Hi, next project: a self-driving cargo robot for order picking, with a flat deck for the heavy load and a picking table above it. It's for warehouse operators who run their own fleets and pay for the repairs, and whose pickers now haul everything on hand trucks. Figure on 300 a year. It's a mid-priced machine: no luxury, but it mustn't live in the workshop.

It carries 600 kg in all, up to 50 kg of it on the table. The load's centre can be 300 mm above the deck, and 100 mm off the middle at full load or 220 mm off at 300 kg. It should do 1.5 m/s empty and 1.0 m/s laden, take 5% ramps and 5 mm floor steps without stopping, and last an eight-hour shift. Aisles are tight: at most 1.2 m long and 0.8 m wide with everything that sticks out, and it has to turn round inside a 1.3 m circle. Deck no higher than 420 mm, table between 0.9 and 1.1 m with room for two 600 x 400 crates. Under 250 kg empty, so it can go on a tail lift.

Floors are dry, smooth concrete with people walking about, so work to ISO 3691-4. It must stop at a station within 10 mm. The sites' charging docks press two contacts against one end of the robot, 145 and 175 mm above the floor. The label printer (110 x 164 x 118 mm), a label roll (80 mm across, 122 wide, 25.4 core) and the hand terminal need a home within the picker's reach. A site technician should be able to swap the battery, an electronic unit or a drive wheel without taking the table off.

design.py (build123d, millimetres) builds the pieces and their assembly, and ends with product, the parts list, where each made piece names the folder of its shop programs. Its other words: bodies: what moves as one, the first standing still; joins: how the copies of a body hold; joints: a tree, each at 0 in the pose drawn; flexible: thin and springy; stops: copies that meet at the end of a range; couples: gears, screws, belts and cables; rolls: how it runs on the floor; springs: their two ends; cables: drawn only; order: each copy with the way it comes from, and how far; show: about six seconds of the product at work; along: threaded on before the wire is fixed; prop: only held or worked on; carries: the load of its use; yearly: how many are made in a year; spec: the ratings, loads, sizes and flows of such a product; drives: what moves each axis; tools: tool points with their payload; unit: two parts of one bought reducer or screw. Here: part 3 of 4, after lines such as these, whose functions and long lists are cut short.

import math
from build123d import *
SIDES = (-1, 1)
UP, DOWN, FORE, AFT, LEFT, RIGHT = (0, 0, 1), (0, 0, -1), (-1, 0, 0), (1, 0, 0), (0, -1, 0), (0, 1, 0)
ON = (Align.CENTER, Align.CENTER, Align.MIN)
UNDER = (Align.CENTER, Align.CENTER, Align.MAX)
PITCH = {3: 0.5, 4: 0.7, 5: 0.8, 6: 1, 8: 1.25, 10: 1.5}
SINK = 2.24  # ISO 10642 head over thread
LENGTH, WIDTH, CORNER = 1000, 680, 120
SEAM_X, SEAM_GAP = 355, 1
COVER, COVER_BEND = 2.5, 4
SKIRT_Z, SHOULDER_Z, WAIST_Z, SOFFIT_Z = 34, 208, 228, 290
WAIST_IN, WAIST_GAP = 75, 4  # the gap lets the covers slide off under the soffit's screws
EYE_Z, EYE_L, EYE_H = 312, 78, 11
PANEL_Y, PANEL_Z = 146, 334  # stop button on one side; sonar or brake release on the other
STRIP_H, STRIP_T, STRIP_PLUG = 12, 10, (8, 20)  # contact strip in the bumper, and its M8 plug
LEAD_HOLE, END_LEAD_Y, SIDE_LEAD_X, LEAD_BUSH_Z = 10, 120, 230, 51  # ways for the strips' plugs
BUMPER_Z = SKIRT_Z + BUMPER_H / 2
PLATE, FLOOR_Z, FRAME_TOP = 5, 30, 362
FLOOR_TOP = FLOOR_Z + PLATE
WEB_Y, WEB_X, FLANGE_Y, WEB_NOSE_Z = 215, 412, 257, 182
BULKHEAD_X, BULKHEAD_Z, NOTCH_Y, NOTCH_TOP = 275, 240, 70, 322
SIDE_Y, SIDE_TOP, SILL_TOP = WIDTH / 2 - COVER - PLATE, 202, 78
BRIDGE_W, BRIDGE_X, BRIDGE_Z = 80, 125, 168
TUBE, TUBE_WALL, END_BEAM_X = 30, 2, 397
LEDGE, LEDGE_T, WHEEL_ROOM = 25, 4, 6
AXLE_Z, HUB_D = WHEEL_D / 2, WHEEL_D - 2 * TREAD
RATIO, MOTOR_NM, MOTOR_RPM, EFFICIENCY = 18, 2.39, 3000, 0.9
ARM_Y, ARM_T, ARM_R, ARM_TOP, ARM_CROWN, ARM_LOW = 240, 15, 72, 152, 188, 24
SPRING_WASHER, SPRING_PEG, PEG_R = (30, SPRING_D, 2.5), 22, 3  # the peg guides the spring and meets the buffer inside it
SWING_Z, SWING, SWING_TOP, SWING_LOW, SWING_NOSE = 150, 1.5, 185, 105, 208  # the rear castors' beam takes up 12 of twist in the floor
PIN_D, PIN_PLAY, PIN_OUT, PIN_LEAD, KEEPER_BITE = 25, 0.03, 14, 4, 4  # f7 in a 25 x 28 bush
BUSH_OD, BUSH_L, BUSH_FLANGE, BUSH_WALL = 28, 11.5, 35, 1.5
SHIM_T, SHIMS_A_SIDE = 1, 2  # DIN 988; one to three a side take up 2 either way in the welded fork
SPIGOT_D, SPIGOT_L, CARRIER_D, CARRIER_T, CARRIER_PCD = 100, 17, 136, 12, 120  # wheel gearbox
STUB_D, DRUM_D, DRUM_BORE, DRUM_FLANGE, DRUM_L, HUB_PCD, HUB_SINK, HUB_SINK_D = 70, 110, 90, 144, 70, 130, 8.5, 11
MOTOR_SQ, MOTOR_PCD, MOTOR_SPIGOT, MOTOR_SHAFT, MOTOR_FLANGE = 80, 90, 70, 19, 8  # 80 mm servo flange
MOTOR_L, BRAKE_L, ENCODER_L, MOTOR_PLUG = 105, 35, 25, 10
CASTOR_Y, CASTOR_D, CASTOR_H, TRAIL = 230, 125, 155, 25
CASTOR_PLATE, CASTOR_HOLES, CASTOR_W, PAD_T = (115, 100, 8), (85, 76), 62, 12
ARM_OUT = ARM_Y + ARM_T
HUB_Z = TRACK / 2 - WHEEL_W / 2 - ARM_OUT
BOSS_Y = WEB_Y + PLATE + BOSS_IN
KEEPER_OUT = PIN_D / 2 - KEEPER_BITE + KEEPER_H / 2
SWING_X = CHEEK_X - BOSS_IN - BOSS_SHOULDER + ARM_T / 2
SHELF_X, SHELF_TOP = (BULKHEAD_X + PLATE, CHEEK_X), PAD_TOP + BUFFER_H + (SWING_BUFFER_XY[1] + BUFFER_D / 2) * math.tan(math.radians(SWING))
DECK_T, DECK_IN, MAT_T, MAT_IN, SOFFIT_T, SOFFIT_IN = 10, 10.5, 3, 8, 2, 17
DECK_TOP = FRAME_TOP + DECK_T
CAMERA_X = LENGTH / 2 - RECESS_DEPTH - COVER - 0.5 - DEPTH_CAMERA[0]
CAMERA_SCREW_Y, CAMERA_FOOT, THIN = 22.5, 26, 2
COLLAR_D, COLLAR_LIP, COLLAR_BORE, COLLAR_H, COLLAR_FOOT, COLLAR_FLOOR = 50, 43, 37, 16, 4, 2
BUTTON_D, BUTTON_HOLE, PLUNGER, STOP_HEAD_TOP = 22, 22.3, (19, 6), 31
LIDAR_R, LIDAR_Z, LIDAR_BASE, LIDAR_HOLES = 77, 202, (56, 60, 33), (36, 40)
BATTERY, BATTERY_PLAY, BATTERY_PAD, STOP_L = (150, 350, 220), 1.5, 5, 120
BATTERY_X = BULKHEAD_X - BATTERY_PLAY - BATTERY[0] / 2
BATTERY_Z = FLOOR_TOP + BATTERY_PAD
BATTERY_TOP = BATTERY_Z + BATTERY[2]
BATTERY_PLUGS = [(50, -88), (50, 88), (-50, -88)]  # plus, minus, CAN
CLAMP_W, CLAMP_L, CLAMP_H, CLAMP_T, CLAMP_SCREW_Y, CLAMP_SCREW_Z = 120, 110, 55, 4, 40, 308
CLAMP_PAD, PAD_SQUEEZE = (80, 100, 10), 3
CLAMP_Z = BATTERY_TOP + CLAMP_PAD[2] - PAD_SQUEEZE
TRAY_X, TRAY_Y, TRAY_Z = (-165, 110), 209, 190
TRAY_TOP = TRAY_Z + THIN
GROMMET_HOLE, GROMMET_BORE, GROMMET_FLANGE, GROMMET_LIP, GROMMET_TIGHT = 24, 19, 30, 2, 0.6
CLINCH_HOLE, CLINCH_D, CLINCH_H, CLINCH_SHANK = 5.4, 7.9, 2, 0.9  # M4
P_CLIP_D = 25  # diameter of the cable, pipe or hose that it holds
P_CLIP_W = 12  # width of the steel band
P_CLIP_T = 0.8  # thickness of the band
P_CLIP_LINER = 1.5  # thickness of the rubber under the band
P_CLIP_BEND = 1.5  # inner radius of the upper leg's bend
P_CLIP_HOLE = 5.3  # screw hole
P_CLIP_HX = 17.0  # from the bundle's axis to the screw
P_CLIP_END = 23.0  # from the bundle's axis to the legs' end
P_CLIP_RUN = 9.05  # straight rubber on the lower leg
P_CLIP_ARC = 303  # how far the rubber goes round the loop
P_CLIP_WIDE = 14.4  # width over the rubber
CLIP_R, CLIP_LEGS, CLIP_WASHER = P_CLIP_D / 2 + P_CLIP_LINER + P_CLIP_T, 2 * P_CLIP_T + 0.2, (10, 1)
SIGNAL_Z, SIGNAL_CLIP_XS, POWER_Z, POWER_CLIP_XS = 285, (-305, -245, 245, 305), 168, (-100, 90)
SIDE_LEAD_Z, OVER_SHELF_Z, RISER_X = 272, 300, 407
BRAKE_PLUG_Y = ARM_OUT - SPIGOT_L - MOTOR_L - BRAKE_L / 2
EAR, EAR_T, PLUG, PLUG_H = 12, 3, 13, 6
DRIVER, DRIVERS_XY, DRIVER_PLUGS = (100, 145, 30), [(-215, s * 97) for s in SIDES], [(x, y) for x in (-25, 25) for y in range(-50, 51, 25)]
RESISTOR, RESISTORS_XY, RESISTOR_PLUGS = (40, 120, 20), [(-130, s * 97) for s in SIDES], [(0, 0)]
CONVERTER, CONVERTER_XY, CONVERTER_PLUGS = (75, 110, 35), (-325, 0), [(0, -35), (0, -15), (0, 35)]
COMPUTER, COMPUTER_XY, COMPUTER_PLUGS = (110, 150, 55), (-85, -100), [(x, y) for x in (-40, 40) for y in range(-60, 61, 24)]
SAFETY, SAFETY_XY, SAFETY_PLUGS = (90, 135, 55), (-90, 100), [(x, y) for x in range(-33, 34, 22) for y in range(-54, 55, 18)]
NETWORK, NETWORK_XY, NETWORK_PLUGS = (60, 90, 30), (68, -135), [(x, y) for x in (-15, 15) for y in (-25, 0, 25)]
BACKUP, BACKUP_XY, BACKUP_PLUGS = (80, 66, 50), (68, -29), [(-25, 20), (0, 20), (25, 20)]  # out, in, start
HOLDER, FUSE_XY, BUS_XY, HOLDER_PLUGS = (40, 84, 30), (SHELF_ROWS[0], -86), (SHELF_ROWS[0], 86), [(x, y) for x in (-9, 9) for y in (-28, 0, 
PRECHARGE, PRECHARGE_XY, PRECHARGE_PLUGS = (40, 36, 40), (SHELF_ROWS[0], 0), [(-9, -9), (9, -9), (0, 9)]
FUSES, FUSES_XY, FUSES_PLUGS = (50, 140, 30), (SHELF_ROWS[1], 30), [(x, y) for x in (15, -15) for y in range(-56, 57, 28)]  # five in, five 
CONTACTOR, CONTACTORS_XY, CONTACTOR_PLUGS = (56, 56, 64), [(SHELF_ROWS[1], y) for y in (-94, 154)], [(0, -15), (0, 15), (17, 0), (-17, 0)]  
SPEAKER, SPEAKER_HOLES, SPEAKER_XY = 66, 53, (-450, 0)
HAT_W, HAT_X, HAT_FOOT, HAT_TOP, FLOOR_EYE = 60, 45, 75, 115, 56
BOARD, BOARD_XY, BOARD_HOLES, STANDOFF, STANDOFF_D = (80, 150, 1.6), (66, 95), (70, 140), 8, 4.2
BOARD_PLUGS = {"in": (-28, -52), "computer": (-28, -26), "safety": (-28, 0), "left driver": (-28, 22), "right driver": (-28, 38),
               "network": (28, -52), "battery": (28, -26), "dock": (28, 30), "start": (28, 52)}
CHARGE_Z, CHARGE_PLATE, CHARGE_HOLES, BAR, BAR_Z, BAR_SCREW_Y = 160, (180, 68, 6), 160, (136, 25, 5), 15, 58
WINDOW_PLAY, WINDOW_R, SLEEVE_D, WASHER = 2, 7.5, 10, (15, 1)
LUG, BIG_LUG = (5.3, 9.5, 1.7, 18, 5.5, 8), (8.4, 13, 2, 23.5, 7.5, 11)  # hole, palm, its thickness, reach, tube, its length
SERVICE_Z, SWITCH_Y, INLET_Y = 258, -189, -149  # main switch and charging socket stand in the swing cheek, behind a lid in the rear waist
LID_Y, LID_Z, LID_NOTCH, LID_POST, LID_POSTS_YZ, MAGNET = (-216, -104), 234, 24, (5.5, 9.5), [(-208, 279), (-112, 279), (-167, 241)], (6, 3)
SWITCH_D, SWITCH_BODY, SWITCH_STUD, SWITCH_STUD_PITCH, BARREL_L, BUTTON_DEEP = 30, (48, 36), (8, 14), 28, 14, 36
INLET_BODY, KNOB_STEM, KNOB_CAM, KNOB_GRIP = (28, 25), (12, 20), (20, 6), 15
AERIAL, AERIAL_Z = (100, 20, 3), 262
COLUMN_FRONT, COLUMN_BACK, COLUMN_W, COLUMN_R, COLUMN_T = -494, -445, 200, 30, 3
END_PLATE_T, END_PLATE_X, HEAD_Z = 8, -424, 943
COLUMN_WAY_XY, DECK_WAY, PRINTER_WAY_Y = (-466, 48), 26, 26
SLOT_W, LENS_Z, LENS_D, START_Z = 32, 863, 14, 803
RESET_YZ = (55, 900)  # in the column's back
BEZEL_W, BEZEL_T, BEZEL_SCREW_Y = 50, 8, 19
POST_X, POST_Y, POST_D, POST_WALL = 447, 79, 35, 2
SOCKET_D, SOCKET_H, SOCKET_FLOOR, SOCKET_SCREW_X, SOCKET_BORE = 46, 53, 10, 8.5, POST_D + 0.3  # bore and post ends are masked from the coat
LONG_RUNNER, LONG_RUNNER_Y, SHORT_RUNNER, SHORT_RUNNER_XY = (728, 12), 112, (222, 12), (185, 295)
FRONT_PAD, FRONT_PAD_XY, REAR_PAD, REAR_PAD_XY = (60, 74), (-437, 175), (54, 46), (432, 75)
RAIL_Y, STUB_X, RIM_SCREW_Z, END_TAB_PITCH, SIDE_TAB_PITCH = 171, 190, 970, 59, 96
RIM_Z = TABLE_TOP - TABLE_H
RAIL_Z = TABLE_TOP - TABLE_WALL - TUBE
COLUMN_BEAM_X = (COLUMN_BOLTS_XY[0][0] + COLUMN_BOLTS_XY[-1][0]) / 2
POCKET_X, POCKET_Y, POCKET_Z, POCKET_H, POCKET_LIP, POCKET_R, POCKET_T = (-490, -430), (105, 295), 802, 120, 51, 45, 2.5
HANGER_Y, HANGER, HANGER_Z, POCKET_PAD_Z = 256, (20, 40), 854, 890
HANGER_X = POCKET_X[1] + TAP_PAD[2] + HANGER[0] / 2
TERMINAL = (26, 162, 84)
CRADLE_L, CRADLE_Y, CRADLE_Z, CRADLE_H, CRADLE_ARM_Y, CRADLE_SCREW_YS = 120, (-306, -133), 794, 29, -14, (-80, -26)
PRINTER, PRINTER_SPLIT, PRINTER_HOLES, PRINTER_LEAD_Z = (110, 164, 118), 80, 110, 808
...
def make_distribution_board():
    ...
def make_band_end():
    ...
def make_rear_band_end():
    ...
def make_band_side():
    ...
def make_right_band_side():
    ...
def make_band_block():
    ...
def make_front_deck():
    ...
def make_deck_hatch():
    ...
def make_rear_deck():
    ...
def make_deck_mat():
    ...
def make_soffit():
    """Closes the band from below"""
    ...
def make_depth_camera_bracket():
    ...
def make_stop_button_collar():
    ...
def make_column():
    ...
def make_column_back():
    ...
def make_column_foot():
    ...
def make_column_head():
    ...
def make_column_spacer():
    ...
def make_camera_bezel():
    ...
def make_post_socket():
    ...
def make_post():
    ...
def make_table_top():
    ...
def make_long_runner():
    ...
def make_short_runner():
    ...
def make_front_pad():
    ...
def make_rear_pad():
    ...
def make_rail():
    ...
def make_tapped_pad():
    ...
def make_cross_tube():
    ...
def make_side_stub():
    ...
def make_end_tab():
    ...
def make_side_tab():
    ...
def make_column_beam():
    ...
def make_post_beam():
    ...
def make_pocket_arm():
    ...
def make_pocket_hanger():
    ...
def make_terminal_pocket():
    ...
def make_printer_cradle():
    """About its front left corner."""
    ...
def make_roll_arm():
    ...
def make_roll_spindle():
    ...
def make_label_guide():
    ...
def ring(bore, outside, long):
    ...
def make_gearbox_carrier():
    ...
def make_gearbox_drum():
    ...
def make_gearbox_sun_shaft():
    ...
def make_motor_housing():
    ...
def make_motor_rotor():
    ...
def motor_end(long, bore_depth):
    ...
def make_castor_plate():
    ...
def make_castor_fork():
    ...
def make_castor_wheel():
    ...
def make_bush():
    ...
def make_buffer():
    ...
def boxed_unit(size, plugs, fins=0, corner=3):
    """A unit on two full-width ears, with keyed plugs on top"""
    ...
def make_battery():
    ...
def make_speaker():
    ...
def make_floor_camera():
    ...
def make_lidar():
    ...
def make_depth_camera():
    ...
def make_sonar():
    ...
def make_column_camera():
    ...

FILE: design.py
def panel_body(head, high, barrel, deep):
    """A switch for a round panel hole: its head seats on z = 0."""
    with BuildPart() as body:
        Cylinder(head / 2, high, align=ON)
        chamfer(body.edges().group_by(Axis.Z)[-1], 0.8)
        Cylinder(barrel / 2, BARREL_L, align=UNDER)
        Cylinder(barrel / 2 - 1, deep, align=UNDER)
    return body.part


def panel_nut(barrel):
    with BuildPart() as nut:
        with BuildSketch():
            RegularPolygon(barrel / 2 + 2.5, 6, major_radius=False)
            Circle(barrel / 2, mode=Mode.SUBTRACT)
        extrude(amount=-4)
    return nut.part


def make_stop_button_head():
    with BuildPart() as head:
        with Locations((0, 0, 14)):
            Cylinder(16, STOP_HEAD_TOP - 14, align=ON)
        fillet(head.edges().group_by(Axis.Z)[-1], 5)
        with BuildSketch(Plane.XY.offset(STOP_HEAD_TOP)):  # arrows for the twist release
            for start in (0, 120, 240):
                SlotArc(CenterArc((0, 0), 7, start, 80), 1.6)
        extrude(amount=-0.7, mode=Mode.SUBTRACT)
        with Locations((0, 0, 9)):
            Cylinder(9, 5, align=ON)
    return head.part


def make_push_button():
    with BuildPart() as button:
        add(panel_body(27, 2, BUTTON_D, BUTTON_DEEP))
        with Locations((0, 0, -PLUNGER[1] / 2)):
            Cylinder(PLUNGER[0] / 2 + 0.03, PLUNGER[1], align=ON, mode=Mode.SUBTRACT)
    return button.part


def make_push_button_plunger():
    with BuildPart() as plunger:
        Cylinder(PLUNGER[0] / 2, PLUNGER[1])
        fillet(plunger.edges().group_by(Axis.Z)[-1], 0.5)
    return plunger.part


def make_main_switch():
    """Its body seats on the back of the panel"""
    knob = Pos(0, 0, -BARREL_L) * make_switch_knob()
    with BuildPart() as switch:
        add(panel_body(*SWITCH_BODY, SWITCH_D, BARREL_L))
        add(knob, mode=Mode.SUBTRACT)
        with Locations(*SWITCH_STUDS):
            Cylinder(SWITCH_STUD[0] / 2, SWITCH_STUD[1], align=ON)
    return switch.part


def make_switch_knob():
    """A key that comes out when the switch is off"""
    with BuildPart() as knob:
        Cylinder(KNOB_STEM[0] / 2, KNOB_STEM[1], align=ON)
        with Locations((0, 0, KNOB_STEM[1])):
            Cylinder(KNOB_CAM[0] / 2, KNOB_CAM[1], align=ON)
        with BuildSketch():
            SlotOverall(SWITCH_D - 2, KNOB_STEM[0])
        extrude(amount=-KNOB_GRIP)
    return knob.part


def make_charging_socket():
    """Its body seats on the back of the panel"""
    with BuildPart() as inlet:
        add(panel_body(*INLET_BODY, BUTTON_D, BARREL_L))
        with Locations((0, 0, -BARREL_L)):
            with GridLocations(0, 8, 1, 2):
                Hole(4 / 2, 16)
            with GridLocations(12, 0, 2, 1):  # pilot contacts
                Hole(2 / 2, 16)
    return inlet.part


def make_end_contact_strip():
    with BuildPart() as edge:
        add(round_the_end(strip_section(), SEAM_X + 5))
        with Locations(at(LENGTH / 2, END_LEAD_Y, BUMPER_Z, FORE)):
            Cylinder(STRIP_PLUG[0] / 2, STRIP_PLUG[1], align=ON)
    return edge.part


def make_side_contact_strip():
    with BuildPart() as edge:
        extrude(along_the_side(strip_section()), 2 * (SEAM_X - SEAM_GAP), dir=AFT)
        with Locations(at(SIDE_LEAD_X, WIDTH / 2, BUMPER_Z, LEFT)):
            Cylinder(STRIP_PLUG[0] / 2, STRIP_PLUG[1], align=ON)
    return edge.part


def make_aerial():
    with BuildPart() as aerial:
        Box(*AERIAL, align=UNDER)
    return aerial.part


def grommet(long):
    with BuildPart() as bush:
        Cylinder(GROMMET_FLANGE / 2, GROMMET_LIP, align=ON)
        Cylinder((GROMMET_HOLE + GROMMET_TIGHT) / 2, long, align=UNDER)
        Hole(GROMMET_BORE / 2)
        fillet(bush.edges().group_by(Axis.Z)[0] + bush.edges().group_by(Axis.Z)[-1], 1)
    return bush.part


def make_p_clip_band():
    r, b = P_CLIP_D / 2 + P_CLIP_LINER + P_CLIP_T / 2, P_CLIP_BEND + P_CLIP_T / 2  # to the middle of the band: the loop, the upper leg's bend
    zl, zu = r + P_CLIP_T / 2, 1.5 * P_CLIP_T + 0.2
    fall = math.asin((zl - zu - b) / (r + b))
    xb = (r + b) * math.cos(fall)
    deg = math.degrees(fall)
    with BuildPart() as band:
        with BuildLine(Plane.XZ) as path:
            Line((P_CLIP_END, P_CLIP_T / 2), (0, P_CLIP_T / 2))
            CenterArc((0, zl), r, -90, -270 - deg)
            CenterArc((xb, zu + b), b, 180 - deg, 90 + deg)
            Line((xb, zu), (P_CLIP_END, zu))
        with BuildSketch(Plane(origin=(P_CLIP_END, 0, P_CLIP_T / 2), x_dir=(0, 1, 0), z_dir=(-1, 0, 0))):
            Rectangle(P_CLIP_W, P_CLIP_T)
        sweep(path=path.line)
        with Locations((P_CLIP_HX, 0)):
            Cylinder(P_CLIP_HOLE / 2, 10, mode=Mode.SUBTRACT)
        fillet(band.edges().filter_by(Axis.Z).group_by(Axis.X)[-1], 0.4 * P_CLIP_W)  # the legs' rounded ends
    return band.part


def make_p_clip_liner():
    r = P_CLIP_D / 2 + P_CLIP_LINER  # the band's inside
    zl = r + P_CLIP_T
    with BuildPart() as liner:
        with BuildSketch(Plane.YZ) as channel:  # a channel that grips the band's edges
            with Locations((0, (P_CLIP_T + P_CLIP_LINER - 0.8) / 2)):
                Rectangle(P_CLIP_WIDE, P_CLIP_T + P_CLIP_LINER + 0.8)
            with Locations((0, P_CLIP_T / 2)):
                Rectangle(P_CLIP_W + 0.1, P_CLIP_T + 0.1, mode=Mode.SUBTRACT)
            with Locations((0, -0.5)):
                Rectangle(P_CLIP_W - 4, 1.2, mode=Mode.SUBTRACT)
        extrude(amount=P_CLIP_RUN)
        revolve(channel.sketch, axis=Axis((0, 0, zl), (0, 1, 0)), revolution_arc=P_CLIP_ARC)
        split(bisect_by=Plane.XY)  # the screw presses the lips flat on the face below
    return liner.part


def ring_terminal(hole, palm, t, reach, tube, tube_l):
    with BuildPart() as lug:
        with BuildSketch():
            Circle(palm / 2)
            Rectangle(reach - tube_l + 2, tube, align=(Align.MIN, Align.CENTER))
            Circle(hole / 2, mode=Mode.SUBTRACT)
        extrude(amount=t)
        with Locations(at(reach, 0, tube / 2 + 0.05, AFT)):
            Cylinder(tube / 2, tube_l, align=UNDER)
    return lug.part


def make_roll_knob():
    with BuildPart() as knob:
        Cylinder(ROLL_KNOB[0] / 2, ROLL_KNOB[1], align=ON)
        chamfer(knob.edges().group_by(Axis.Z)[-1], 1)
        Cylinder(END_THREAD / 2, ROLL_KNOB[2], align=UNDER)
    return knob.part


def make_hand_terminal():
    with BuildPart() as terminal:
        with BuildSketch(Plane.YZ):
            RectangleRounded(*TERMINAL[1:], 12, align=(Align.CENTER, Align.MIN))
        extrude(amount=TERMINAL[0] / 2, both=True)
        fillet(terminal.faces().filter_by(Axis.X).edges(), 4)
    return terminal.part


def make_label_printer():
    deep, wide, high = PRINTER
    with BuildPart() as printer:
        with BuildSketch(Plane.XY.offset(PRINTER_SPLIT)):
            RectangleRounded(deep, wide + 4, 8)
        extrude(amount=-PRINTER_SPLIT, taper=1.5)
        with BuildSketch(Plane.XY.offset(PRINTER_SPLIT + 1.5)):  # lid
            RectangleRounded(deep, wide + 4, 8)
        extrude(amount=high - PRINTER_SPLIT - 1.5, taper=3)
        with Locations((0, 0, PRINTER_SPLIT)):
            Box(deep - 8, wide - 4, 4)
        fillet(printer.edges().group_by(Axis.Z)[-1], 4)
        with Locations((-deep / 2, 0, PRINTER_SPLIT)):  # label outlet
            Box(24, 122, 7, mode=Mode.SUBTRACT)
        with Locations(at(0, -wide / 2 - 2, PRINTER_SPLIT + 3, LEFT)):  # seat of the lid's latch
            Cylinder(17, 8, mode=Mode.SUBTRACT)
        with GridLocations(0, PRINTER_HOLES, 1, 2):
            Hole(4 / 2, 8)
    return printer.part


def make_printer_latch():
    with BuildPart() as latch:
        with BuildSketch(Plane.XZ):
            RegularPolygon(19, 3, rotation=180)
            Circle(16, mode=Mode.INTERSECT)
        extrude(amount=5)
    return latch.part


# ---------------------------------------------------------------- bought: screws

def socket_screw(d, long, head):
    """The head's half section from the shank outward, as (radius, z)."""
    with BuildPart() as screw:
        revolve(Plane.XZ * rounded([(0, -long), (0.4 * d, -long), (d / 2, 0.1 * d - long), *head, (0, head[-1][1])]), Axis.Z)
        with BuildSketch(Plane.XY.offset(head[-1][1])):
            RegularPolygon(0.33 * d, 6, major_radius=False)
        extrude(amount=-0.35 * d, mode=Mode.SUBTRACT)
    return screw.part


def cap_screw(d, long):
    r = {3: 5.5, 4: 7, 5: 8.5, 6: 10, 8: 13, 10: 16}[d] / 2  # ISO 4762
    return socket_screw(d, long, [(d / 2, 0), (r, 0), (r, 0.9 * d), (r - 0.1 * d, d)])


def button_screw(d, long):
    r = {3: 5.7, 4: 7.6, 5: 9.5}[d] / 2  # ISO 7380
    return socket_screw(d, long, [(d / 2, 0), (r, 0), (r, 0.1 * d), (0.78 * r, 0.4 * d), (0.5 * r, 0.55 * d)])


def sunk_screw(d, long):
    return socket_screw(d, long, [(d / 2, (1 - SINK) * d / 2), (SINK * d / 2, 0)])  # ISO 10642


def make_bezel_screw():
    with BuildPart() as screw:  # ISO 7049 ST2.9 x 9.5
        revolve(Plane.XZ * rounded([(0, -9.5), (0.3, -9.5), (1.45, -7.2), (1.45, 0), (2.75, 0), (2.75, 1.4), (1.8, 2.4), (0, 2.4)]), Axis.Z)
    return screw.part


def lock_nut(d):
    flats, steel, high = {5: (8, 4.7, 6.2), 8: (13, 6.8, 9.2)}[d]  # ISO 7040
    with BuildPart() as nut:
        with BuildSketch():
            RegularPolygon(flats / 2, 6, major_radius=False)
        extrude(amount=steel)
        Cylinder(0.46 * flats, high, align=ON)
        Hole(d / 2)
    return nut.part


def make_magnet():
    with BuildPart() as magnet:
        Cylinder(MAGNET[0] / 2, MAGNET[1], align=ON)
        chamfer(magnet.edges().filter_by(GeomType.CIRCLE), 0.15)
    return magnet.part


def make_clinch_nut():
    with BuildPart() as nut:
        Cylinder(CLINCH_D / 2, CLINCH_H, align=ON)
        Cylinder(CLINCH_HOLE / 2, CLINCH_SHANK, align=UNDER)
        Hole(4 / 2)
    return nut.part


def each(places, shape):
    return [place * shape for place in places]


if __name__ == "__main__":
    MOTORS = [axle * Pos(0, 0, -SPIGOT_L) for axle in AXLES]
    PADS = [plate * Pos(0, 0, PAD_T / 2) * Rot(turn, 0, 0) for plate, turn in zip(CASTOR_PLATES, (180, 0, 0, 180))]
    BEARINGS = [axle * Pos(0, 0, z) for axle in AXLES for z in (24, 50)]
    assembly = Compound(children=[
        Pos(0, 0, FLOOR_Z) * make_floor_plate(),  # Floor plate-1
        *each([Pos(e * (BULKHEAD_X + PLATE / 2), 0, 0) for e in SIDES], make_bulkhead()),  # Bulkhead
        Pos() * make_left_web(),  # Left web-1
        Pos() * make_right_web(),  # Right web-1
        *each([Pos(0, s * (SIDE_Y + PLATE / 2), 0) for s in SIDES], make_side_frame()),  # Side frame
        *each(ENDS, make_end_sill()),  # End sill
        Pos() * make_swing_cheek(),  # Swing cheek-1

        *each([Pos(e * BRIDGE_X, s * (WEB_Y + PLATE), BRIDGE_Z) * end for e in SIDES for s, end in zip(SIDES, ENDS)], make_pivot_bridge()),  # Pivot bridge
        *each(END_BEAMS, make_end_beam()),  # End beam
        Pos(0, 0, SHELF_TOP) * make_power_shelf(),  # Power shelf-1
        *each([Location(Plane((sum(TRAY_X) / 2, s * WEB_Y, TRAY_Z - LEDGE_T), (-s, 0, 0), UP)) for s in SIDES], make_tray_ledge()),  # Tray ledge
        *each(BATTERY_STOPS, make_battery_stop()),  # Battery stop
        *each(GUARDS, make_castor_guard()),  # Castor guard
        CHARGER * make_charger_bracket(),  # Charger bracket-1
        *each([place for plate, place in GROMMETS], grommet(PLATE)),  # Grommet
        *each(CLIPS, make_p_clip_band()),  # P-clip band
        *each(CLIPS, make_p_clip_liner()),  # P-clip liner
        *each(CLIP_WASHERS, ring(5.3, *CLIP_WASHER)),  # Clip washer
        *each(CLIP_SCREWS, button_screw(5, 8)),  # Clip screw

        *each([Pos(0, s * (ARM_Y + ARM_T / 2), AXLE_Z) * Rot(90, 0, 0) for s in SIDES], make_rocker_arm()),  # Rocker arm
        *each(SPRINGS, make_rocker_spring()),  # Rocker spring
        *each([spring * Pos(0, 0, -SPRING_WASHER[2]) for spring in SPRINGS], ring(*SPRING_WASHER)),  # Spring washer
        Location(Plane((SWING_X, 0, SWING_Z), RIGHT, AFT)) * make_swing_beam(),  # Swing beam-1
        *each(PIVOTS, make_pivot_boss()),  # Pivot boss
        *each(PADS, make_castor_pad()),  # Castor pad
        *each(BUSHES, make_bush()),  # Pivot bush
        *each(SHIMS, ring(PIN_D, BUSH_FLANGE, SHIM_T)),  # Pivot shim
        *each([pivot * Pos(0, 0, WEB_Y - PIN_OUT - BOSS_Y) for pivot in PIVOTS], make_pivot_pin()),  # Pivot pin
        *each([pivot * Pos(0, KEEPER_OUT, WEB_Y - BOSS_Y) for pivot in PIVOTS], make_pin_keeper()),  # Pin keeper
        *each(KEEPER_SCREWS, cap_screw(5, 10)),  # Keeper screw
        *each(BUFFERS, make_buffer()),  # Rocker buffer
        *each(AXLES, make_gearbox_carrier()),  # Gearbox carrier
        *each(AXLES, make_gearbox_drum()),  # Gearbox drum
        *each(AXLES, make_gearbox_sun_shaft()),  # Gearbox sun shaft
        *each(BEARINGS, ring(STUB_D, 79.95, 10)),  # Wheel bearing inner ring
        *each(BEARINGS, ring(80.05, DRUM_BORE, 10)),  # Wheel bearing outer ring
        *each([axle * Pos(0, 0, CARRIER_T + 2) for axle in AXLES], ring(STUB_D, DRUM_BORE, 7)),  # Gearbox lip seal
        *each(GEARBOX_SCREWS, cap_screw(8, 25)),  # Gearbox screw
        *each(MOTORS, make_motor_housing()),  # Motor housing
        *each([motor * Pos(0, 0, -MOTOR_L / 2 - 30) for motor in MOTORS], ring(43, 70, 60)),  # Motor stator
        *each(MOTORS, make_motor_rotor()),  # Motor rotor
        *each([motor * Pos(0, 0, z - MOTOR_L / 2) for motor in MOTORS for z in (35, -47)], ring(20.05, 42, 12)),  # Motor bearing
        *each([motor * Pos(0, 0, -MOTOR_L) for motor in MOTORS], motor_end(BRAKE_L, BRAKE_L)),  # Motor brake
        *each([motor * Pos(0, 0, -MOTOR_L - BRAKE_L) for motor in MOTORS], motor_end(ENCODER_L, 14)),  # Motor encoder
        *each(MOTOR_SCREWS, cap_screw(5, 16)),  # Motor screw
        *each([axle * Pos(0, 0, HUB_Z) for axle in AXLES], make_wheel_hub()),  # Wheel hub
        *each([axle * Pos(0, 0, HUB_Z) for axle in AXLES], make_tyre()),  # Tyre
        *each(HUB_SCREWS, cap_screw(6, 45)),  # Hub screw
        *each(CASTOR_PLATES, make_castor_plate()),  # Castor plate
        *each(CASTORS, make_castor_fork()),  # Castor fork
        *each([castor * Pos(TRAIL, 0, CASTOR_D / 2 - CASTOR_H) for castor in CASTORS], make_castor_wheel()),  # Castor wheel
        *each(CASTOR_SCREWS, cap_screw(10, 20)),  # Castor screw

        Pos(BATTERY_X, 0, FLOOR_TOP) * make_battery_pad(),  # Battery pad-1
        Pos(BATTERY_X, 0, BATTERY_Z) * make_battery(),  # Battery-1
        Pos(BULKHEAD_X - CLAMP_L + CLAMP_PAD[0] / 2, 0, BATTERY_TOP - PAD_SQUEEZE) * make_clamp_pad(),  # Clamp pad-1
        Pos(BULKHEAD_X, 0, CLAMP_Z) * make_battery_clamp(),  # Battery clamp-1
        *each(CLAMP_SCREWS, cap_screw(5, 10)),  # Battery clamp screw
        *each([Pos(*xy, FLOOR_TOP) for xy in DRIVERS_XY], boxed_unit(DRIVER, DRIVER_PLUGS, fins=5)),  # Servo driver
        *each([Pos(*xy, FLOOR_TOP) for xy in RESISTORS_XY], boxed_unit(RESISTOR, RESISTOR_PLUGS)),  # Braking resistor
        Pos(*CONVERTER_XY, FLOOR_TOP) * boxed_unit(CONVERTER, CONVERTER_PLUGS),  # Converter-1
        Pos(*FUSE_XY, SHELF_TOP) * boxed_unit(HOLDER, HOLDER_PLUGS),  # Main fuse-1
        Pos(*BUS_XY, SHELF_TOP) * boxed_unit(HOLDER, HOLDER_PLUGS),  # Minus bar-1
        Pos(*PRECHARGE_XY, SHELF_TOP) * boxed_unit(PRECHARGE, PRECHARGE_PLUGS),  # Precharge relay-1
        Pos(*FUSES_XY, SHELF_TOP) * boxed_unit(FUSES, FUSES_PLUGS),  # Fuse block-1
        *each([Pos(*xy, SHELF_TOP) for xy in CONTACTORS_XY], boxed_unit(CONTACTOR, CONTACTOR_PLUGS, corner=24)),  # Contactor
        Pos(*SPEAKER_XY, FLOOR_TOP) * make_speaker(),  # Speaker-1
        Pos(0, 0, FLOOR_TOP) * make_floor_camera_bracket(),  # Floor camera bracket-1
        Pos(0, 0, HAT_TOP - THIN) * make_floor_camera(),  # Floor camera-1
        *each(HAT_SCREWS, button_screw(4, 8)),  # Floor camera screw
        Pos(0, 0, TRAY_Z) * make_electrical_tray(),  # Electrical tray-1
        Pos(*COMPUTER_XY, TRAY_TOP) * boxed_unit(COMPUTER, COMPUTER_PLUGS, fins=10),  # Navigation computer-1
        Pos(*SAFETY_XY, TRAY_TOP) * boxed_unit(SAFETY, SAFETY_PLUGS),  # Safety controller-1
        Pos(*NETWORK_XY, TRAY_TOP) * boxed_unit(NETWORK, NETWORK_PLUGS),  # Ethernet hub-1
        Pos(*BACKUP_XY, TRAY_TOP) * boxed_unit(BACKUP, BACKUP_PLUGS),  # Backup supply-1
        *each([place for bay, place in UNIT_SCREWS], button_screw(4, 8)),  # Unit screw
        *each(TRAY_NUTS + COLUMN_NUTS, make_clinch_nut()),  # Clinch nut
        *each(STANDOFFS, ring(3, STANDOFF_D, STANDOFF)),  # Board standoff
        Pos(*BOARD_XY, TRAY_Z + STANDOFF) * make_distribution_board(),  # Distribution board-1
        *each(BOARD_SCREWS, button_screw(3, 8)),  # Board screw
        *each(TRAY_SCREWS, button_screw(4, 8)),  # Tray screw
        *each(ENDS, make_lidar_arm()),  # Lidar arm
        *each(ENDS, make_lidar_bracket()),  # Lidar bracket
        *each([end * LIDAR for end in ENDS], make_lidar()),  # Lidar
        *each(LIDAR_SCREWS, button_screw(4, 10)),  # Lidar screw
        *each(ROLL_SCREWS, cap_screw(5, 10)),  # Lidar bracket screw
        *each(PITCH_SCREWS, cap_screw(5, 10)),  # Lidar arm screw

        ENDS[0] * make_front_cover(),  # Front cover-1
        ENDS[1] * make_rear_cover(),  # Rear cover-1
        *each(ENDS, make_corner_cap()),  # Corner cap
        *each(CAP_SCREWS, button_screw(4, 8)),  # Corner cap screw
        LID * make_service_lid(),  # Service lid-1
        *each(MAGNETS, make_magnet()),  # Lid magnet
        *each(ENDS, make_side_cover()),  # Side cover
        *each([end * p for end in ENDS for p in END_SCREWS] + SIDE_SCREWS, button_screw(4, 8)),  # Cover screw
        *each(ENDS, make_end_bumper()),  # End bumper
        *each(ENDS, make_side_bumper()),  # Side bumper
        *each(ENDS, make_end_contact_strip()),  # End contact strip
        *each([Pos(0, 0, 2 * BUMPER_Z) * Rot(180, 0, 0), Pos()], make_side_contact_strip()),  # Side contact strip
        *each([end * Location(Plane((LENGTH / 2 - WAIST_IN - COVER, 0, AERIAL_Z), RIGHT, AFT)) for end in ENDS], make_aerial()),  # Aerial
        CHARGER * make_charging_insulator(),  # Charging insulator-1
        *each(BARS, make_charging_contact()),  # Charging contact
        *each(BAR_SCREWS, sunk_screw(5, 20)),  # Contact screw
        *each([stud * Pos(0, 0, -CHARGE_PLATE[2]) for stud in STUDS], ring(5.3, SLEEVE_D, CHARGE_PLATE[2])),  # Contact sleeve
        *each(STUDS, ring(5.3, *WASHER)),  # Contact washer
        *each(LUGS, ring_terminal(*LUG)),  # Ring terminal
        *each(BAR_NUTS, lock_nut(5)),  # Contact nut
        *each(CHARGER_SCREWS, button_screw(5, 12)),  # Insulator screw
        MAIN_SWITCH * make_main_switch(),  # Main switch-1
        MAIN_SWITCH * Pos(0, 0, -BARREL_L) * make_switch_knob(),  # Main switch knob-1
        MAIN_SWITCH * Pos(0, 0, -PLATE) * panel_nut(SWITCH_D),  # Main switch nut-1
        *each(SWITCH_LUGS, ring_terminal(*BIG_LUG)),  # Switch lug
        *each(SWITCH_NUTS, lock_nut(SWITCH_STUD[0])),  # Lug nut
        INLET * make_charging_socket(),  # Charging socket-1
        INLET * Pos(0, 0, -PLATE) * panel_nut(BUTTON_D),  # Charging socket nut-1
        START * make_push_button(),  # Push button-1
        START * make_push_button_plunger(),  # Push button plunger-1
        START * Pos(0, 0, -COLUMN_T) * panel_nut(BUTTON_D),  # Push button nut-1
        RESET * make_push_button(),  # Reset button-1
        RESET * make_push_button_plunger(),  # Reset button plunger-1
        RESET * Pos(0, 0, -COLUMN_T) * panel_nut(BUTTON_D),  # Reset button nut-1
        RELEASE * make_push_button(),  # Brake release button-1
        RELEASE * make_push_button_plunger(),  # Brake release button plunger-1
        RELEASE * Pos(0, 0, -COVER) * panel_nut(BUTTON_D),  # Brake release button nut-1

        Pos(0, 0, FRAME_TOP) * make_front_deck(),  # Front deck-1
        Pos(0, 0, FRAME_TOP) * make_deck_hatch(),  # Deck hatch-1
        Pos(0, 0, FRAME_TOP) * make_rear_deck(),  # Rear deck-1
        Pos(0, 0, DECK_TOP) * make_deck_mat(),  # Deck mat-1
        *each(DECK_SCREWS, sunk_screw(5, 16)),  # Deck screw
        *each(BLOCKS, make_band_block()),  # Band block
        *each(BLOCK_SCREWS, sunk_screw(4, 16)),  # Block screw
        ENDS[0] * make_band_end(),  # Band end-1
        ENDS[1] * make_rear_band_end(),  # Rear band end-1
        ENDS[0] * make_band_side(),  # Band side-1
        ENDS[1] * make_right_band_side(),  # Right band side-1
        Pos(0, 0, SOFFIT_Z) * make_soffit(),  # Soffit-1
        *each(SOFFIT_SCREWS, button_screw(4, 8)),  # Soffit screw
        *each([end * Pos(CAMERA_X, 0, FRAME_TOP) for end in ENDS], make_depth_camera_bracket()),  # Depth camera bracket
        *each([end * Pos(CAMERA_X, 0, EYE_Z) for end in ENDS], make_depth_camera()),  # Depth camera
        *each(CAMERA_SCREWS + SONAR_SCREWS, button_screw(3, 8)),  # Sensor screw
        *each(CAMERA_FOOT_SCREWS, button_screw(4, 10)),  # Camera bracket screw
        *each(SONARS, make_sonar()),  # Sonar
        *each([end * STOP for end in ENDS], make_stop_button_collar()),  # Stop button collar
        *each([end * STOP * Pos(0, 0, COLLAR_FLOOR) for end in ENDS], panel_body(29.5, 9, BUTTON_D, BUTTON_DEEP)),  # Emergency stop button
        *each([end * STOP * Pos(0, 0, COLLAR_FLOOR) for end in ENDS], make_stop_button_head()),  # Emergency stop button head
        *each([end * STOP * Pos(0, 0, -COVER) for end in ENDS], panel_nut(BUTTON_D)),  # Emergency stop button nut

        Pos() * make_column(),  # Column-1
        Pos() * make_column_back(),  # Column back-1
        Pos(0, 0, DECK_TOP) * make_column_foot(),  # Column foot-1
        Pos(*COLUMN_WAY_XY, DECK_TOP + END_PLATE_T) * grommet(END_PLATE_T + DECK_T),  # Column grommet-1
        Pos(0, 0, HEAD_Z) * make_column_head(),  # Column head-1
        Pos(0, 0, HEAD_Z + END_PLATE_T) * make_column_spacer(),  # Column spacer-1
        *each(FOOT_SCREWS, cap_screw(8, 20)),  # Foot screw
        *each(HEAD_SCREWS, cap_screw(8, 30)),  # Head screw
        *each(COLUMN_SCREWS, button_screw(4, 8)),  # Column screw
        BEZEL * make_camera_bezel(),  # Camera bezel-1
        BEZEL * Pos(0, 0, BEZEL_T) * make_column_camera(),  # Column camera-1
        *each(BEZEL_SCREWS, make_bezel_screw()),  # Bezel screw
        *each(SOCKETS, make_post_socket()),  # Post socket
        *each([socket * Pos(0, 0, SOCKET_FLOOR) for socket in SOCKETS[:2]], make_post()),  # Post
        *each(SOCKET_SCREWS[:4], cap_screw(6, 20)),  # Socket screw
        *each(SOCKET_SCREWS[4:], cap_screw(6, 16)),  # Upper socket screw
        *each(LUG_SCREWS, cap_screw(5, 20)),  # Clamp screw
        *each([Pos(0, s * RAIL_Y, RAIL_Z + TUBE / 2) for s in SIDES], make_rail()),  # Rail
        *each(TAP_PADS, make_tapped_pad()),  # Tapped pad
        *each([Pos(x, 0, RAIL_Z + TUBE / 2) for x in (-2 * STUB_X, -STUB_X, 0, STUB_X, 2 * STUB_X)], make_cross_tube()),  # Cross tube
        *each([Pos(e * STUB_X, 0, RAIL_Z + TUBE / 2) * Rot(0, 0, s * 90) for e in SIDES for s in SIDES], make_side_stub()),  # Side stub
        *each(END_TABS, make_end_tab()),  # End tab
        *each(SIDE_TABS, make_side_tab()),  # Side tab
        Pos(COLUMN_BEAM_X, 0, RAIL_Z) * make_column_beam(),  # Column beam-1
        Pos(POST_X, 0, RAIL_Z) * make_post_beam(),  # Post beam-1
        Pos(HANGER_X, RAIL_Y + TUBE / 2, RAIL_Z + TUBE / 2) * make_pocket_arm(),  # Pocket arm-1
        Pos(HANGER_X, HANGER_Y, HANGER_Z) * make_pocket_hanger(),  # Pocket hanger-1
        Pos(0, 0, RIM_Z) * make_table_top(),  # Table top-1
        *each(on_table(0, LONG_RUNNER_Y), make_long_runner()),  # Long runner
        *each([p for e in SIDES for p in on_table(e * SHORT_RUNNER_XY[0], SHORT_RUNNER_XY[1])], make_short_runner()),  # Short runner
        *each(on_table(*FRONT_PAD_XY), make_front_pad()),  # Front pad
        *each(on_table(*REAR_PAD_XY), make_rear_pad()),  # Rear pad
        *each(RIM_SCREWS, button_screw(4, 10)),  # Rim screw
        Pos(sum(POCKET_X) / 2, sum(POCKET_Y) / 2, POCKET_Z) * make_terminal_pocket(),  # Terminal pocket-1
        Pos(POCKET_X[0] + 5 + TERMINAL[0] / 2, POCKET_Y[0] + 7 + TERMINAL[1] / 2, POCKET_Z + POCKET_T) * make_hand_terminal(),  # Hand terminal-1
        Pos(COLUMN_BACK, CRADLE_Y[0], CRADLE_Z) * make_printer_cradle(),  # Printer cradle-1
        Pos(*PRINTER_XY, CRADLE_Z + COLUMN_T) * make_label_printer(),  # Label printer-1
        Pos(PRINTER_XY[0], PRINTER_XY[1] - PRINTER[1] / 2 + 2, CRADLE_Z + COLUMN_T + PRINTER_SPLIT + 3) * make_printer_latch(),  # Printer latch-1
        *each(CRADLE_SCREWS + PRINTER_SCREWS, button_screw(4, 8)),  # Cradle screw
        *each(POCKET_SCREWS, button_screw(5, 8)),  # Pocket screw
        *each(ROLL_ARM_SCREWS, button_screw(5, 10)),  # Roll arm screw
        Pos(ROLL_X, ROLL_ARM_Y, ROLL_Z) * make_roll_arm(),  # Roll arm-1
        SPINDLE * make_roll_spindle(),  # Roll spindle-1
        GUIDE * make_label_guide(),  # Label guide-1
        *each(SPINDLE_SCREWS, button_screw(5, 16)),  # Spindle screw
        SPINDLE * Pos(0, 0, SPINDLE_L) * make_roll_knob(),  # Roll knob-1
        Pos(0, 0, -0.2) * SPINDLE * Pos(0, 0, SPINDLE_L - ROLL_L - 0.5) * ring(SPINDLE_D + 0.4, ROLL_D, ROLL_L),  # Label roll-1
    ])


# ---------------------------------------------------------------- harness

SIGNAL_LANES, POWER_LANES = [(0, 0), *circle(11, 6), *circle(20, 9, 10)], circle(11.5, 6)  # places in a bundle
DRIVER_LEADS = ("plus", "minus", "torque off", "bus in", "logic", "bus out", "quick stop", "encoder", "chopper", "motor")
SAFETY_LEADS = ("left torque off", "left quick stop", "left encoder", "right encoder", "right torque off", "right quick stop", "front lidar",
                "network", "left brake", "right brake", "reset", "front stop", "front sonar", "front strip",
                "left strip", "pilot", "rear stop", "rear strip", "rear lidar", "right strip", "side sonar",
                "supply", "release", "drive coil", "drive mirror", "precharge coil", "charge coil", "charge mirror")


def cable(d, finish, corners, rocker=None):
    """A cable through its corners, bent at 3.6 diameters; on a rocker, it starts at the motor."""
    points = [Vector(c) for c in corners]
    ways = [(b - a).normalized() for a, b in zip(points, points[1:])]
    through = [(points[0], ways[0])]
    for here, a, b in zip(points[1:], ways, ways[1:]):
        back = 3.6 * d * math.tan(math.radians(a.get_angle(b)) / 2)
        through += [(here - a * back, a), (here + b * back, b)]
    through.append((points[-1], ways[-1]))
    through = [p for p, q in zip(through, through[1:]) if (p[0] - q[0]).length > 1] + through[-1:]
    if rocker:  # the length to the next bend hangs free
        through = [(rocker, *p) for p in through[:3]] + [("chassis", *p) for p in through[3:]]
    else:
        through = [("chassis", *p) for p in through]
    return {"d": d, "finish": finish, "through": [[body, [round(v, 1) for v in p], [round(v, 3) for v in way]] for body, p, way in through]}


def plugs(xy, z, size, offsets):
    return [(xy[0] + x, xy[1] + y, z + size[2] + PLUG_H) for x, y in offsets]


def down(plug, z):
    return [(plug[0], plug[1], z), plug]


def up(plug, z):
    return down(plug, z)[::-1]


def hop(d, finish, a, b, z):
    return cable(d, finish, up(a, z) + down(b, z))

def harness():
    """Power runs along the left web under the tray, signals along the right; nothing passes over the battery."""
    red, black, grey, blue, green = "red plastic", "black rubber", "grey plastic", "blue plastic", "green plastic"
    plus, minus, battery_can = plugs((BATTERY_X, 0), BATTERY_Z, BATTERY, BATTERY_PLUGS)
    fuse, bar = (plugs(xy, SHELF_TOP, HOLDER, HOLDER_PLUGS) for xy in (FUSE_XY, BUS_XY))
    fuses, precharge = plugs(FUSES_XY, SHELF_TOP, FUSES, FUSES_PLUGS), plugs(PRECHARGE_XY, SHELF_TOP, PRECHARGE, PRECHARGE_PLUGS)
    drive, charge = (plugs(xy, SHELF_TOP, CONTACTOR, CONTACTOR_PLUGS) for xy in CONTACTORS_XY)
    drivers = [dict(zip(DRIVER_LEADS, plugs(xy, FLOOR_TOP, DRIVER, [(x, s * y) for x, y in DRIVER_PLUGS]))) for s, xy in zip(SIDES, DRIVERS_XY)]
    resistors = [plugs(xy, FLOOR_TOP, RESISTOR, RESISTOR_PLUGS)[0] for xy in RESISTORS_XY]
    converter = plugs(CONVERTER_XY, FLOOR_TOP, CONVERTER, CONVERTER_PLUGS)
    computer, network = plugs(COMPUTER_XY, TRAY_TOP, COMPUTER, COMPUTER_PLUGS), plugs(NETWORK_XY, TRAY_TOP, NETWORK, NETWORK_PLUGS)
    safety, backup = dict(zip(SAFETY_LEADS, plugs(SAFETY_XY, TRAY_TOP, SAFETY, SAFETY_PLUGS))), plugs(BACKUP_XY, TRAY_TOP, BACKUP, BACKUP_PLUGS)
    board = {name: (BOARD_XY[0] + x, BOARD_XY[1] + y, TRAY_Z + STANDOFF + BOARD[2]) for name, (x, y) in BOARD_PLUGS.items()}
    clip_y, lanes, over = WEB_Y - CLIP_R, {e: iter(SIGNAL_LANES) for e in SIDES}, OVER_SHELF_Z

    def trunk(d, corners, plug, e, finish=grey):
        """From the front or the rear, through the right web's clips."""
        y, z = (a + b for a, b in zip(next(lanes[e]), (clip_y, SIGNAL_Z)))
        return cable(d, finish, corners + [(e * 335, y, z), (130 if e > 0 else -205, y, z)] + down(plug, z))

    def from_lug(lug, size, *steps):
        return [tuple((lug * Pos(size[3] + x, 0, size[4] / 2 + z)).position) for x, z in ((0, 0), *steps)]

    # 48 V on the shelf
    switch = [from_lug(lug, BIG_LUG, (rise, 0)) for lug, rise in zip(SWITCH_LUGS, (46, 32))]
    low_lug, high_lug = (from_lug(lug, LUG, (65, 0), (x, 83)) for lug, x in zip(LUGS, (85, 100)))
    inlet = [tuple((INLET * Pos(x, y, INLET_BODY[1])).position) for x, y in ((0, -4), (0, 4), (6, 0))]
    leads = [hop(8, red, plus, fuse[3], over), hop(8, black, minus, bar[4], over),
             *[cable(8, red, lug + down(target, lug[1][2])) for lug, target in zip(switch, (fuse[5], drive[0]))],
             *[hop(5.5, red, drive[1], way, over - 8) for way in fuses[:2]], *[hop(5.5, red, drive[0], way, over + 8) for way in fuses[2:5]],
             hop(3, red, drive[0], precharge[0], over - 16), hop(3, red, drive[1], precharge[1], over - 16),
             cable(5.5, red, high_lug + [(*high_lug[-1][:2], over)] + down(charge[1], over)), hop(5.5, red, charge[0], fuses[7], over - 8),
             cable(5.5, black, low_lug + [(*low_lug[-1][:2], over - 16)] + down(bar[3], over - 16)),
             *[cable(4.5, finish, [pole, (330, pole[1], pole[2]), (330, pole[1], over - 4)] + down(target, over - 4)) for pole, finish, target in zip(inlet, (black, red), (bar[0], fuses[8]))]]
    feeds = [(5.5, red, fuses[5], drivers[0]["plus"]), (5.5, black, bar[1], drivers[0]["minus"]), (5.5, red, fuses[6], drivers[1]["plus"]), (5.5, black, bar[2], drivers[1]["minus"]),
             (3.5, red, fuses[9], converter[0]), (3.5, black, bar[5], converter[1])]
    for (d, finish, source, target), (y, z) in zip(feeds, POWER_LANES):
        way = [(305 + y, y - clip_y, over + z), (245, y - clip_y, over + z), (150, y - clip_y, POWER_Z + z), (-140, y - clip_y, POWER_Z + z)]
        leads.append(cable(d, finish, up(source, over + z) + way + down(target, POWER_Z + z)))

    # Drives
    for s, side, driver, resistor in zip(SIDES, ("left", "right"), drivers, resistors):
        top, rocker, encoder_y = AXLE_Z + MOTOR_SQ / 2 + MOTOR_PLUG, f"{side} rocker", s * (BRAKE_PLUG_Y - (BRAKE_L + ENCODER_L) / 2)
        monitor = [(-195, s * 30, top + 10), (-195, s * 30, 272)] + down(safety[f"{side} encoder"], 272)
        leads += [cable(9, "orange plastic", up((0, s * (ARM_OUT - SPIGOT_L - MOTOR_L + 17), top), top + 33) + down(driver["motor"], top + 33), rocker),
                  cable(6, green, up((-5, encoder_y, top), top + 25) + down(driver["encoder"], top + 5), rocker),
                  cable(5, green, up((5, encoder_y, top), top + 33) + monitor, rocker),
                  cable(4, black, up((0, s * BRAKE_PLUG_Y, top), top + 140) + down(safety[f"{side} brake"], top + 140), rocker),
                  *[hop(4, grey, driver[way], safety[f"{side} {way}"], 280) for way in ("torque off", "quick stop")], hop(4, grey, board[f"{side} driver"], driver["logic"], 292),
                  hop(5.5, black, driver["chopper"], resistor, 100)]
    leads += [hop(5, "violet plastic", computer[5], drivers[0]["bus in"], 276), hop(5, "violet plastic", drivers[0]["bus out"], drivers[1]["bus in"], 110)]

    # On the tray
    leads += [hop(6, grey, board["computer"], computer[10], 284), hop(6, grey, board["safety"], backup[1], 280), hop(6, grey, backup[0], safety["supply"], 280), hop(4, grey, board["network"], network[5], 276),
              hop(5, blue, network[0], computer[9], 280), hop(5, blue, network[2], safety["network"], 276), hop(4, grey, battery_can, board["battery"], 284),
              hop(5, black, (0, 0, HAT_TOP - THIN + PLUG_H), computer[8], 276)]

    # From both ends: where each starts, seen at the rear, and its plugs for front and rear
    lidar, deck_z = tuple(LIDAR.position), EYE_Z - 6
    loop = [(LENGTH / 2 - STRIP_PLUG[1], END_LEAD_Y), (455, END_LEAD_Y), (455, 50), (RISER_X, 50), (RISER_X, END_LEAD_Y)]  # slack to reach the plug once the cover is drawn back
    starts = [(4, grey, [(LENGTH / 2 - BUTTON_DEEP + COLLAR_FLOOR, PANEL_Y, PANEL_Z), (440, PANEL_Y, PANEL_Z), (420, PANEL_Y, deck_z), (385, PANEL_Y, deck_z)], safety["front stop"], safety["rear stop"]),
              (5, black, [(CAMERA_X, 0, EYE_Z), (400, 0, EYE_Z)], computer[0], computer[6]),
              (3, black, [(LENGTH / 2 - WAIST_IN - COVER - AERIAL[2], -30, AERIAL_Z), (398, -30, AERIAL_Z), (385, -30, over)], computer[1], computer[7]),
              (4, grey, [(x, y, BUMPER_Z) for x, y in loop] + [(RISER_X, END_LEAD_Y, over)], safety["front strip"], safety["rear strip"])]
    for step, finish, *targets in ((2.2, grey, safety["front lidar"], safety["rear lidar"]), (-2.2, blue, network[1], network[4])):
        x, y, z = lidar[0] + step, lidar[1], 185.5
        starts.append((4, finish, [(x, y, LIDAR_Z - 2), (x, y, z), (x + 28, 245, z), (x + 16, 160 - step, z), (RISER_X, 160 - step, z), (RISER_X, 160 - step, over)], *targets))
    for d, finish, corners, *targets in starts:
        leads += [trunk(d, [(e * x, e * y, z) for x, y, z in corners], plug, e, finish) for e, plug in zip(SIDES, targets)]
    for e, deep, step, plug in ((-1, COVER + 18, 0, safety["front sonar"]), (1, BUTTON_DEEP, -2.5, safety["release"]), (1, BUTTON_DEEP, 2.5, backup[2])):
        way = [(LENGTH / 2 - deep, PANEL_Z), (445, PANEL_Z), (422, deck_z), (392, deck_z)]
        leads.append(trunk(4, [(e * x, -e * PANEL_Y, z + step) for x, z in way] + [(385, 150, deck_z + step)] * (e > 0), plug, e))

    # From the shelf: the socket's pilot loop, coils, mirror contacts, and the voltage on the charging contacts
    leads.append(trunk(3, [inlet[2], (340, *inlet[2][1:]), (340, INLET_Y, over + 22)], safety["pilot"], 1))
    for source, plug in ((drive[2], safety["drive coil"]), (drive[3], safety["drive mirror"]), (precharge[2], safety["precharge coil"]),
                         (charge[2], safety["charge coil"]), (charge[3], safety["charge mirror"]), (charge[1], board["dock"])):
        leads.append(trunk(3, up(source, over + 16), plug, 1, black))

    # From the front only: column, speaker and converter
    x, y = COLUMN_WAY_XY
    printer = (PRINTER_XY[0], PRINTER_XY[1] + PRINTER[1] / 2 - 2, PRINTER_LEAD_Z)
    tops = [(4, 6, [(COLUMN_FRONT + COLUMN_T + BEZEL_T + 16, 0, LENS_Z - 6), (-451, 0, LENS_Z - 6), (-458, y + 6, 830), (x, y + 6, 700)], computer[2]),
            (3, -6, [(COLUMN_FRONT + BUTTON_DEEP - 10, 10, START_Z), (COLUMN_FRONT + BUTTON_DEEP - 10, y - 6, START_Z)], board["start"]),
            (4, 0, [printer, (printer[0], PRINTER_WAY_Y, printer[2]), (x, PRINTER_WAY_Y, printer[2]), (x, y, 700)], computer[3])]
    reset = (COLUMN_BACK - BUTTON_DEEP + 9, RESET_YZ[0], RESET_YZ[1] - BUTTON_D / 2 + 1)
    leads.append(trunk(3, [reset, (x - 6, y, 700), (x - 6, y, 339), (-438, y, 329), (-422, y, deck_z), (-385, y, deck_z)], safety["reset"], -1))
    for d, step, corners, plug in tops:
        leads.append(trunk(d, corners + [(x, y + step, 345), (-435, y + step, 335), (-420, y + step, deck_z + 6), (-385, y + step, deck_z + 6)], plug, -1))
    leads += [trunk(3, [(*SPEAKER_XY, FLOOR_TOP + 33), (*SPEAKER_XY, 120), (-RISER_X, 70, 170), (-RISER_X, 70, over)], computer[4], -1),
              trunk(5, up(converter[2], 220) + [(-360, 150, SIGNAL_Z)], board["in"], -1, red)]

    # From the sides, through the webs
    for s, side in zip(SIDES, ("left", "right")):
        way = [(SIDE_LEAD_X, WIDTH / 2 - STRIP_PLUG[1], BUMPER_Z), (SIDE_LEAD_X, 290, BUMPER_Z), (180, 250, BUMPER_Z), (250, 245, 90), (200, 245, SIDE_LEAD_Z), (-4, 245, SIDE_LEAD_Z), (-4, 180, SIDE_LEAD_Z)]
        leads.append(cable(4, grey, [(x, s * y, z) for x, y, z in way] + down(safety[f"{side} strip"], SIDE_LEAD_Z)))
    way = [(0, WIDTH / 2 - COVER - 18, PANEL_Z), (0, 245, PANEL_Z), (4, 245, SIDE_LEAD_Z), (4, 180, SIDE_LEAD_Z)]
    return leads + [cable(4, grey, way + down(safety["side sonar"], SIDE_LEAD_Z))]


# ---------------------------------------------------------------- product

def made(material, finish, *names):
    return {name: {"folder": name.lower().replace(" ", "_"), "material": material, "finish": finish} for name in names}


def bought(what, material, finish, grams, threads=()):
    return {"bought": what, "material": material, "finish": finish, "grams": grams, **({"threads": list(threads)} if threads else {})}


def tapped(d, points, z0, z1):
    return [{"male": False, "d": d, "pitch": PITCH[d], "from": [x, y, z0], "to": [x, y, z1]} for x, y in points]


def barrel_thread(d, male, long):
    return [{"male": male, "d": d, "pitch": 1, "from": [0, 0, 0], "to": [0, 0, -long]}]


def stud_threads(d, long, places):
    return [{"male": True, "d": d, "pitch": PITCH[d], "from": list(p.position), "to": list(p.position + Vector(0, 0, long))} for p in places]


def copies(name, first, last=None):
    return [f"{name}-{k}" for k in range(first, (last or first) + 1)]


def put(names, way, travel):
    return {"put": [names] if isinstance(names, str) else names, "from": [round(v, 4) for v in way], "travel": travel}


def drive_in(name, places, first=1):
    """A step for each direction from which these screws go in."""
    ways = {}
    for k, place in enumerate(places, first):
        ways.setdefault(tuple(round(v, 4) + 0 for v in Plane(place).z_dir), []).append(f"{name}-{k}")
    return [put(names, way, 50) for way, names in ways.items()]


def unit_screws(bay):
    return put([f"Unit screw-{k}" for k, (here, place) in enumerate(UNIT_SCREWS, 1) if here == bay], UP, 50)


def group(name, steps, way, travel):
    return [{"group": name, "steps": steps}, put("@" + name, way, travel)]


def first(*names):
    return {"put": list(names)}


def gearbox(k):
    return [f"Gearbox {part}-{k}" for part in ("carrier", "drum", "sun shaft", "lip seal")] + [c for r in ("inner", "outer") for c in copies(f"Wheel bearing {r} ring", 2 * k - 1, 2 * k)]


def motor(k):
    return [f"Motor {part}-{k}" for part in ("housing", "stator", "rotor", "brake", "encoder")] + copies("Motor bearing", 2 * k - 1, 2 * k)


def castor_steps(k):
    return [put([f"Castor {part}-{k}" for part in ("plate", "fork", "wheel")], DOWN, 140), *drive_in("Castor screw", CASTOR_SCREWS[4 * k - 4:4 * k], 4 * k - 3)]


def pin_steps(k, out, keeper_path):
    shims = [put(copies("Pivot shim", n, n + 1), DOWN, 160) for n in range(4 * k - 3, 4 * k, 2)]
    return [*shims, put(f"Pivot pin-{k}", out, 150), {"put": [f"Pin keeper-{k}"], "path": keeper_path}, *drive_in("Keeper screw", KEEPER_SCREWS[2 * k - 2:2 * k], 2 * k - 1)]


def rocker_steps(k, s):
    """It is pinned with its tail down, where the spring is all but free."""
    out, inward = (0, s, 0), (0, -s, 0)
    steps = [first(f"Rocker arm-{k}"), put(f"Pivot boss-{k}", out, 50), put(f"Castor pad-{k}", DOWN, 30), put(f"Pivot bush-{2 * k - 1}", inward, 20), put(f"Pivot bush-{2 * k}", out, 20),
             put(gearbox(k), out, 30), *drive_in("Gearbox screw", GEARBOX_SCREWS[6 * k - 6:6 * k], 6 * k - 5),
             put(motor(k), inward, 50), *drive_in("Motor screw", MOTOR_SCREWS[4 * k - 4:4 * k], 4 * k - 3), *castor_steps(k), put(f"Rocker buffer-{2 * k - 1}", UP, 30),
             put(f"Spring washer-{k}", UP, 40), put(f"Rocker spring-{k}", UP, 40)]
    return [put(f"Rocker buffer-{2 * k}", DOWN, 30), *group(f"rocker {k}", steps, DOWN, 200), *pin_steps(k, out, [[10, 0, 0], [0, -s * 60, 0], [0, 0, 300]])]


def swing_steps():
    steps = [first("Swing beam-1"), put("Pivot boss-3", FORE, 50), put(copies("Castor pad", 3, 4), DOWN, 30), put("Pivot bush-5", AFT, 20), put("Pivot bush-6", FORE, 20), *castor_steps(3), *castor_steps(4)]
    return [put(copies("Rocker buffer", 5, 6), DOWN, 30), *group("swing beam", steps, DOWN, 200), *pin_steps(3, FORE, [[0, 0, 10], [20, 0, 0], [0, 0, 300]])]


def hull_steps(k, e):
    """Lidar, corner cap and wheel go on from the side, before the side cover; the end cover slides on past them."""
    end, side, cover = (e, 0, 0), (0, e, 0), ("Front cover-1", "Rear cover-1")[k - 1]
    lidar = [first(f"Lidar bracket-{k}"), put(f"Lidar-{k}", UP, 50), *drive_in("Lidar screw", LIDAR_SCREWS[4 * k - 4:4 * k], 4 * k - 3),
             put(f"Lidar arm-{k}", UP, 70), *drive_in("Lidar bracket screw", ROLL_SCREWS[2 * k - 2:2 * k], 2 * k - 1)]
    end_cover = [first(cover), put(f"Aerial-{k}", (-e, 0, 0), 80), *group(f"end bumper {k}", [first(f"End bumper-{k}"), put(f"End contact strip-{k}", (-e, 0, 0), 170)], end, 170)]
    side_cover = [first(f"Side cover-{k}"), *group(f"side bumper {k}", [first(f"Side bumper-{k}"), put(f"Side contact strip-{k}", (0, -e, 0), 20)], side, 30)]
    return [*group(f"lidar {k}", lidar, side, 150), *drive_in("Lidar arm screw", PITCH_SCREWS[2 * k - 2:2 * k], 2 * k - 1),
            {"put": [f"Corner cap-{k}"], "path": [[-33 * e, 0, 0], [0, 150 * e, 0]]}, *drive_in("Corner cap screw", CAP_SCREWS[2 * k - 2:2 * k], 2 * k - 1), *group(f"end cover {k}", end_cover, end, 260),
            *group(f"wheel {k}", [first(f"Wheel hub-{k}"), put(f"Tyre-{k}", side, 60)], side, 90), *drive_in("Hub screw", HUB_SCREWS[8 * k - 8:8 * k], 8 * k - 7),
            *group(f"side cover {k}", side_cover, side, 90)]


def button_steps(name, out, inward):
    return [put([f"{name}-1", f"{name} plunger-1"], out, 50), put(f"{name} nut-1", inward, 40)]


def sonar_steps(k, inward):
    return [put(f"Sonar-{k}", inward, 30), *drive_in("Sensor screw", SONAR_SCREWS[2 * k - 2:2 * k], 2 * k + 3)]


def band_end_steps(k, e):
    out, inward = (e, 0, 0), (-e, 0, 0)
    steps = [first(BAND_ENDS[k - 1]), put(f"Stop button collar-{k}", out, 20), put([f"Emergency stop button-{k}", f"Emergency stop button head-{k}"], out, 60),
             put(f"Emergency stop button nut-{k}", inward, 50), *(sonar_steps(k, inward) if e < 0 else button_steps("Brake release button", out, inward))]
    camera = [first(f"Depth camera bracket-{k}"), put(f"Depth camera-{k}", out, 20), *drive_in("Sensor screw", CAMERA_SCREWS[2 * k - 2:2 * k], 2 * k - 1)]
    return [*group(f"depth camera {k}", camera, DOWN, 30), *drive_in("Camera bracket screw", CAMERA_FOOT_SCREWS[2 * k - 2:2 * k], 2 * k - 1), *group(f"band end {k}", steps, out, 180)]


STEEL, SHEET, ALLOY = "mild steel S235", "steel DC01", "aluminium 5052-H32"
BLACK, WHITE, GREY = "#1c1c1e paint", "#e6e5ea paint", "#b8b8bc paint"
GEARBOX = "planetary wheel gearbox 18:1, two stages, 130 N m peak, 400 kg"
MOTOR = "servo motor 48 V 750 W, 2.39 N m, 3000 rpm, 80 flange, with 24 V spring brake 3.2 N m and 17 bit absolute encoder with a second, sin/cos channel"
CASTOR = "twin-wheel swivel castor 125, polyurethane, plate 115 x 100, 450 kg"
STOP_BUTTON = "emergency stop button 22 mm, 32 mm head, twist release, 2 NC"
PUSH_BUTTON = "push button switch 22 mm, 27 mm head, momentary, 2 NO, 2 A"
RELEASE_BUTTON = "push button switch 22 mm, 27 mm head, latching, 3 NO, 2 A"
ISOLATOR = "battery main switch 60 V 150 A, removable key, two M8 studs, 30 mm hole"
CHARGING_SOCKET = "circular panel socket, two recessed poles 60 V 30 A and two pilot contacts, 22 mm hole"
P_CLIP = "P-clip 25 mm, band 12 wide, rubber-lined steel, M5"
LABEL_PRINTER = "label printer 4 inch, 24 V 40 W"
PAYLOAD, TABLE_LOAD = 600, 50
RATED = round(MOTOR_NM * RATIO * EFFICIENCY, 1)
RUNNERS = copies("Long runner", 1, 2) + copies("Short runner", 1, 4) + copies("Front pad", 1, 2) + copies("Rear pad", 1, 2)
TRAY_CLINCHES, COLUMN_CLINCHES = copies("Clinch nut", 1, len(TRAY_NUTS)), copies("Clinch nut", len(TRAY_NUTS) + 1, len(TRAY_NUTS + COLUMN_NUTS))
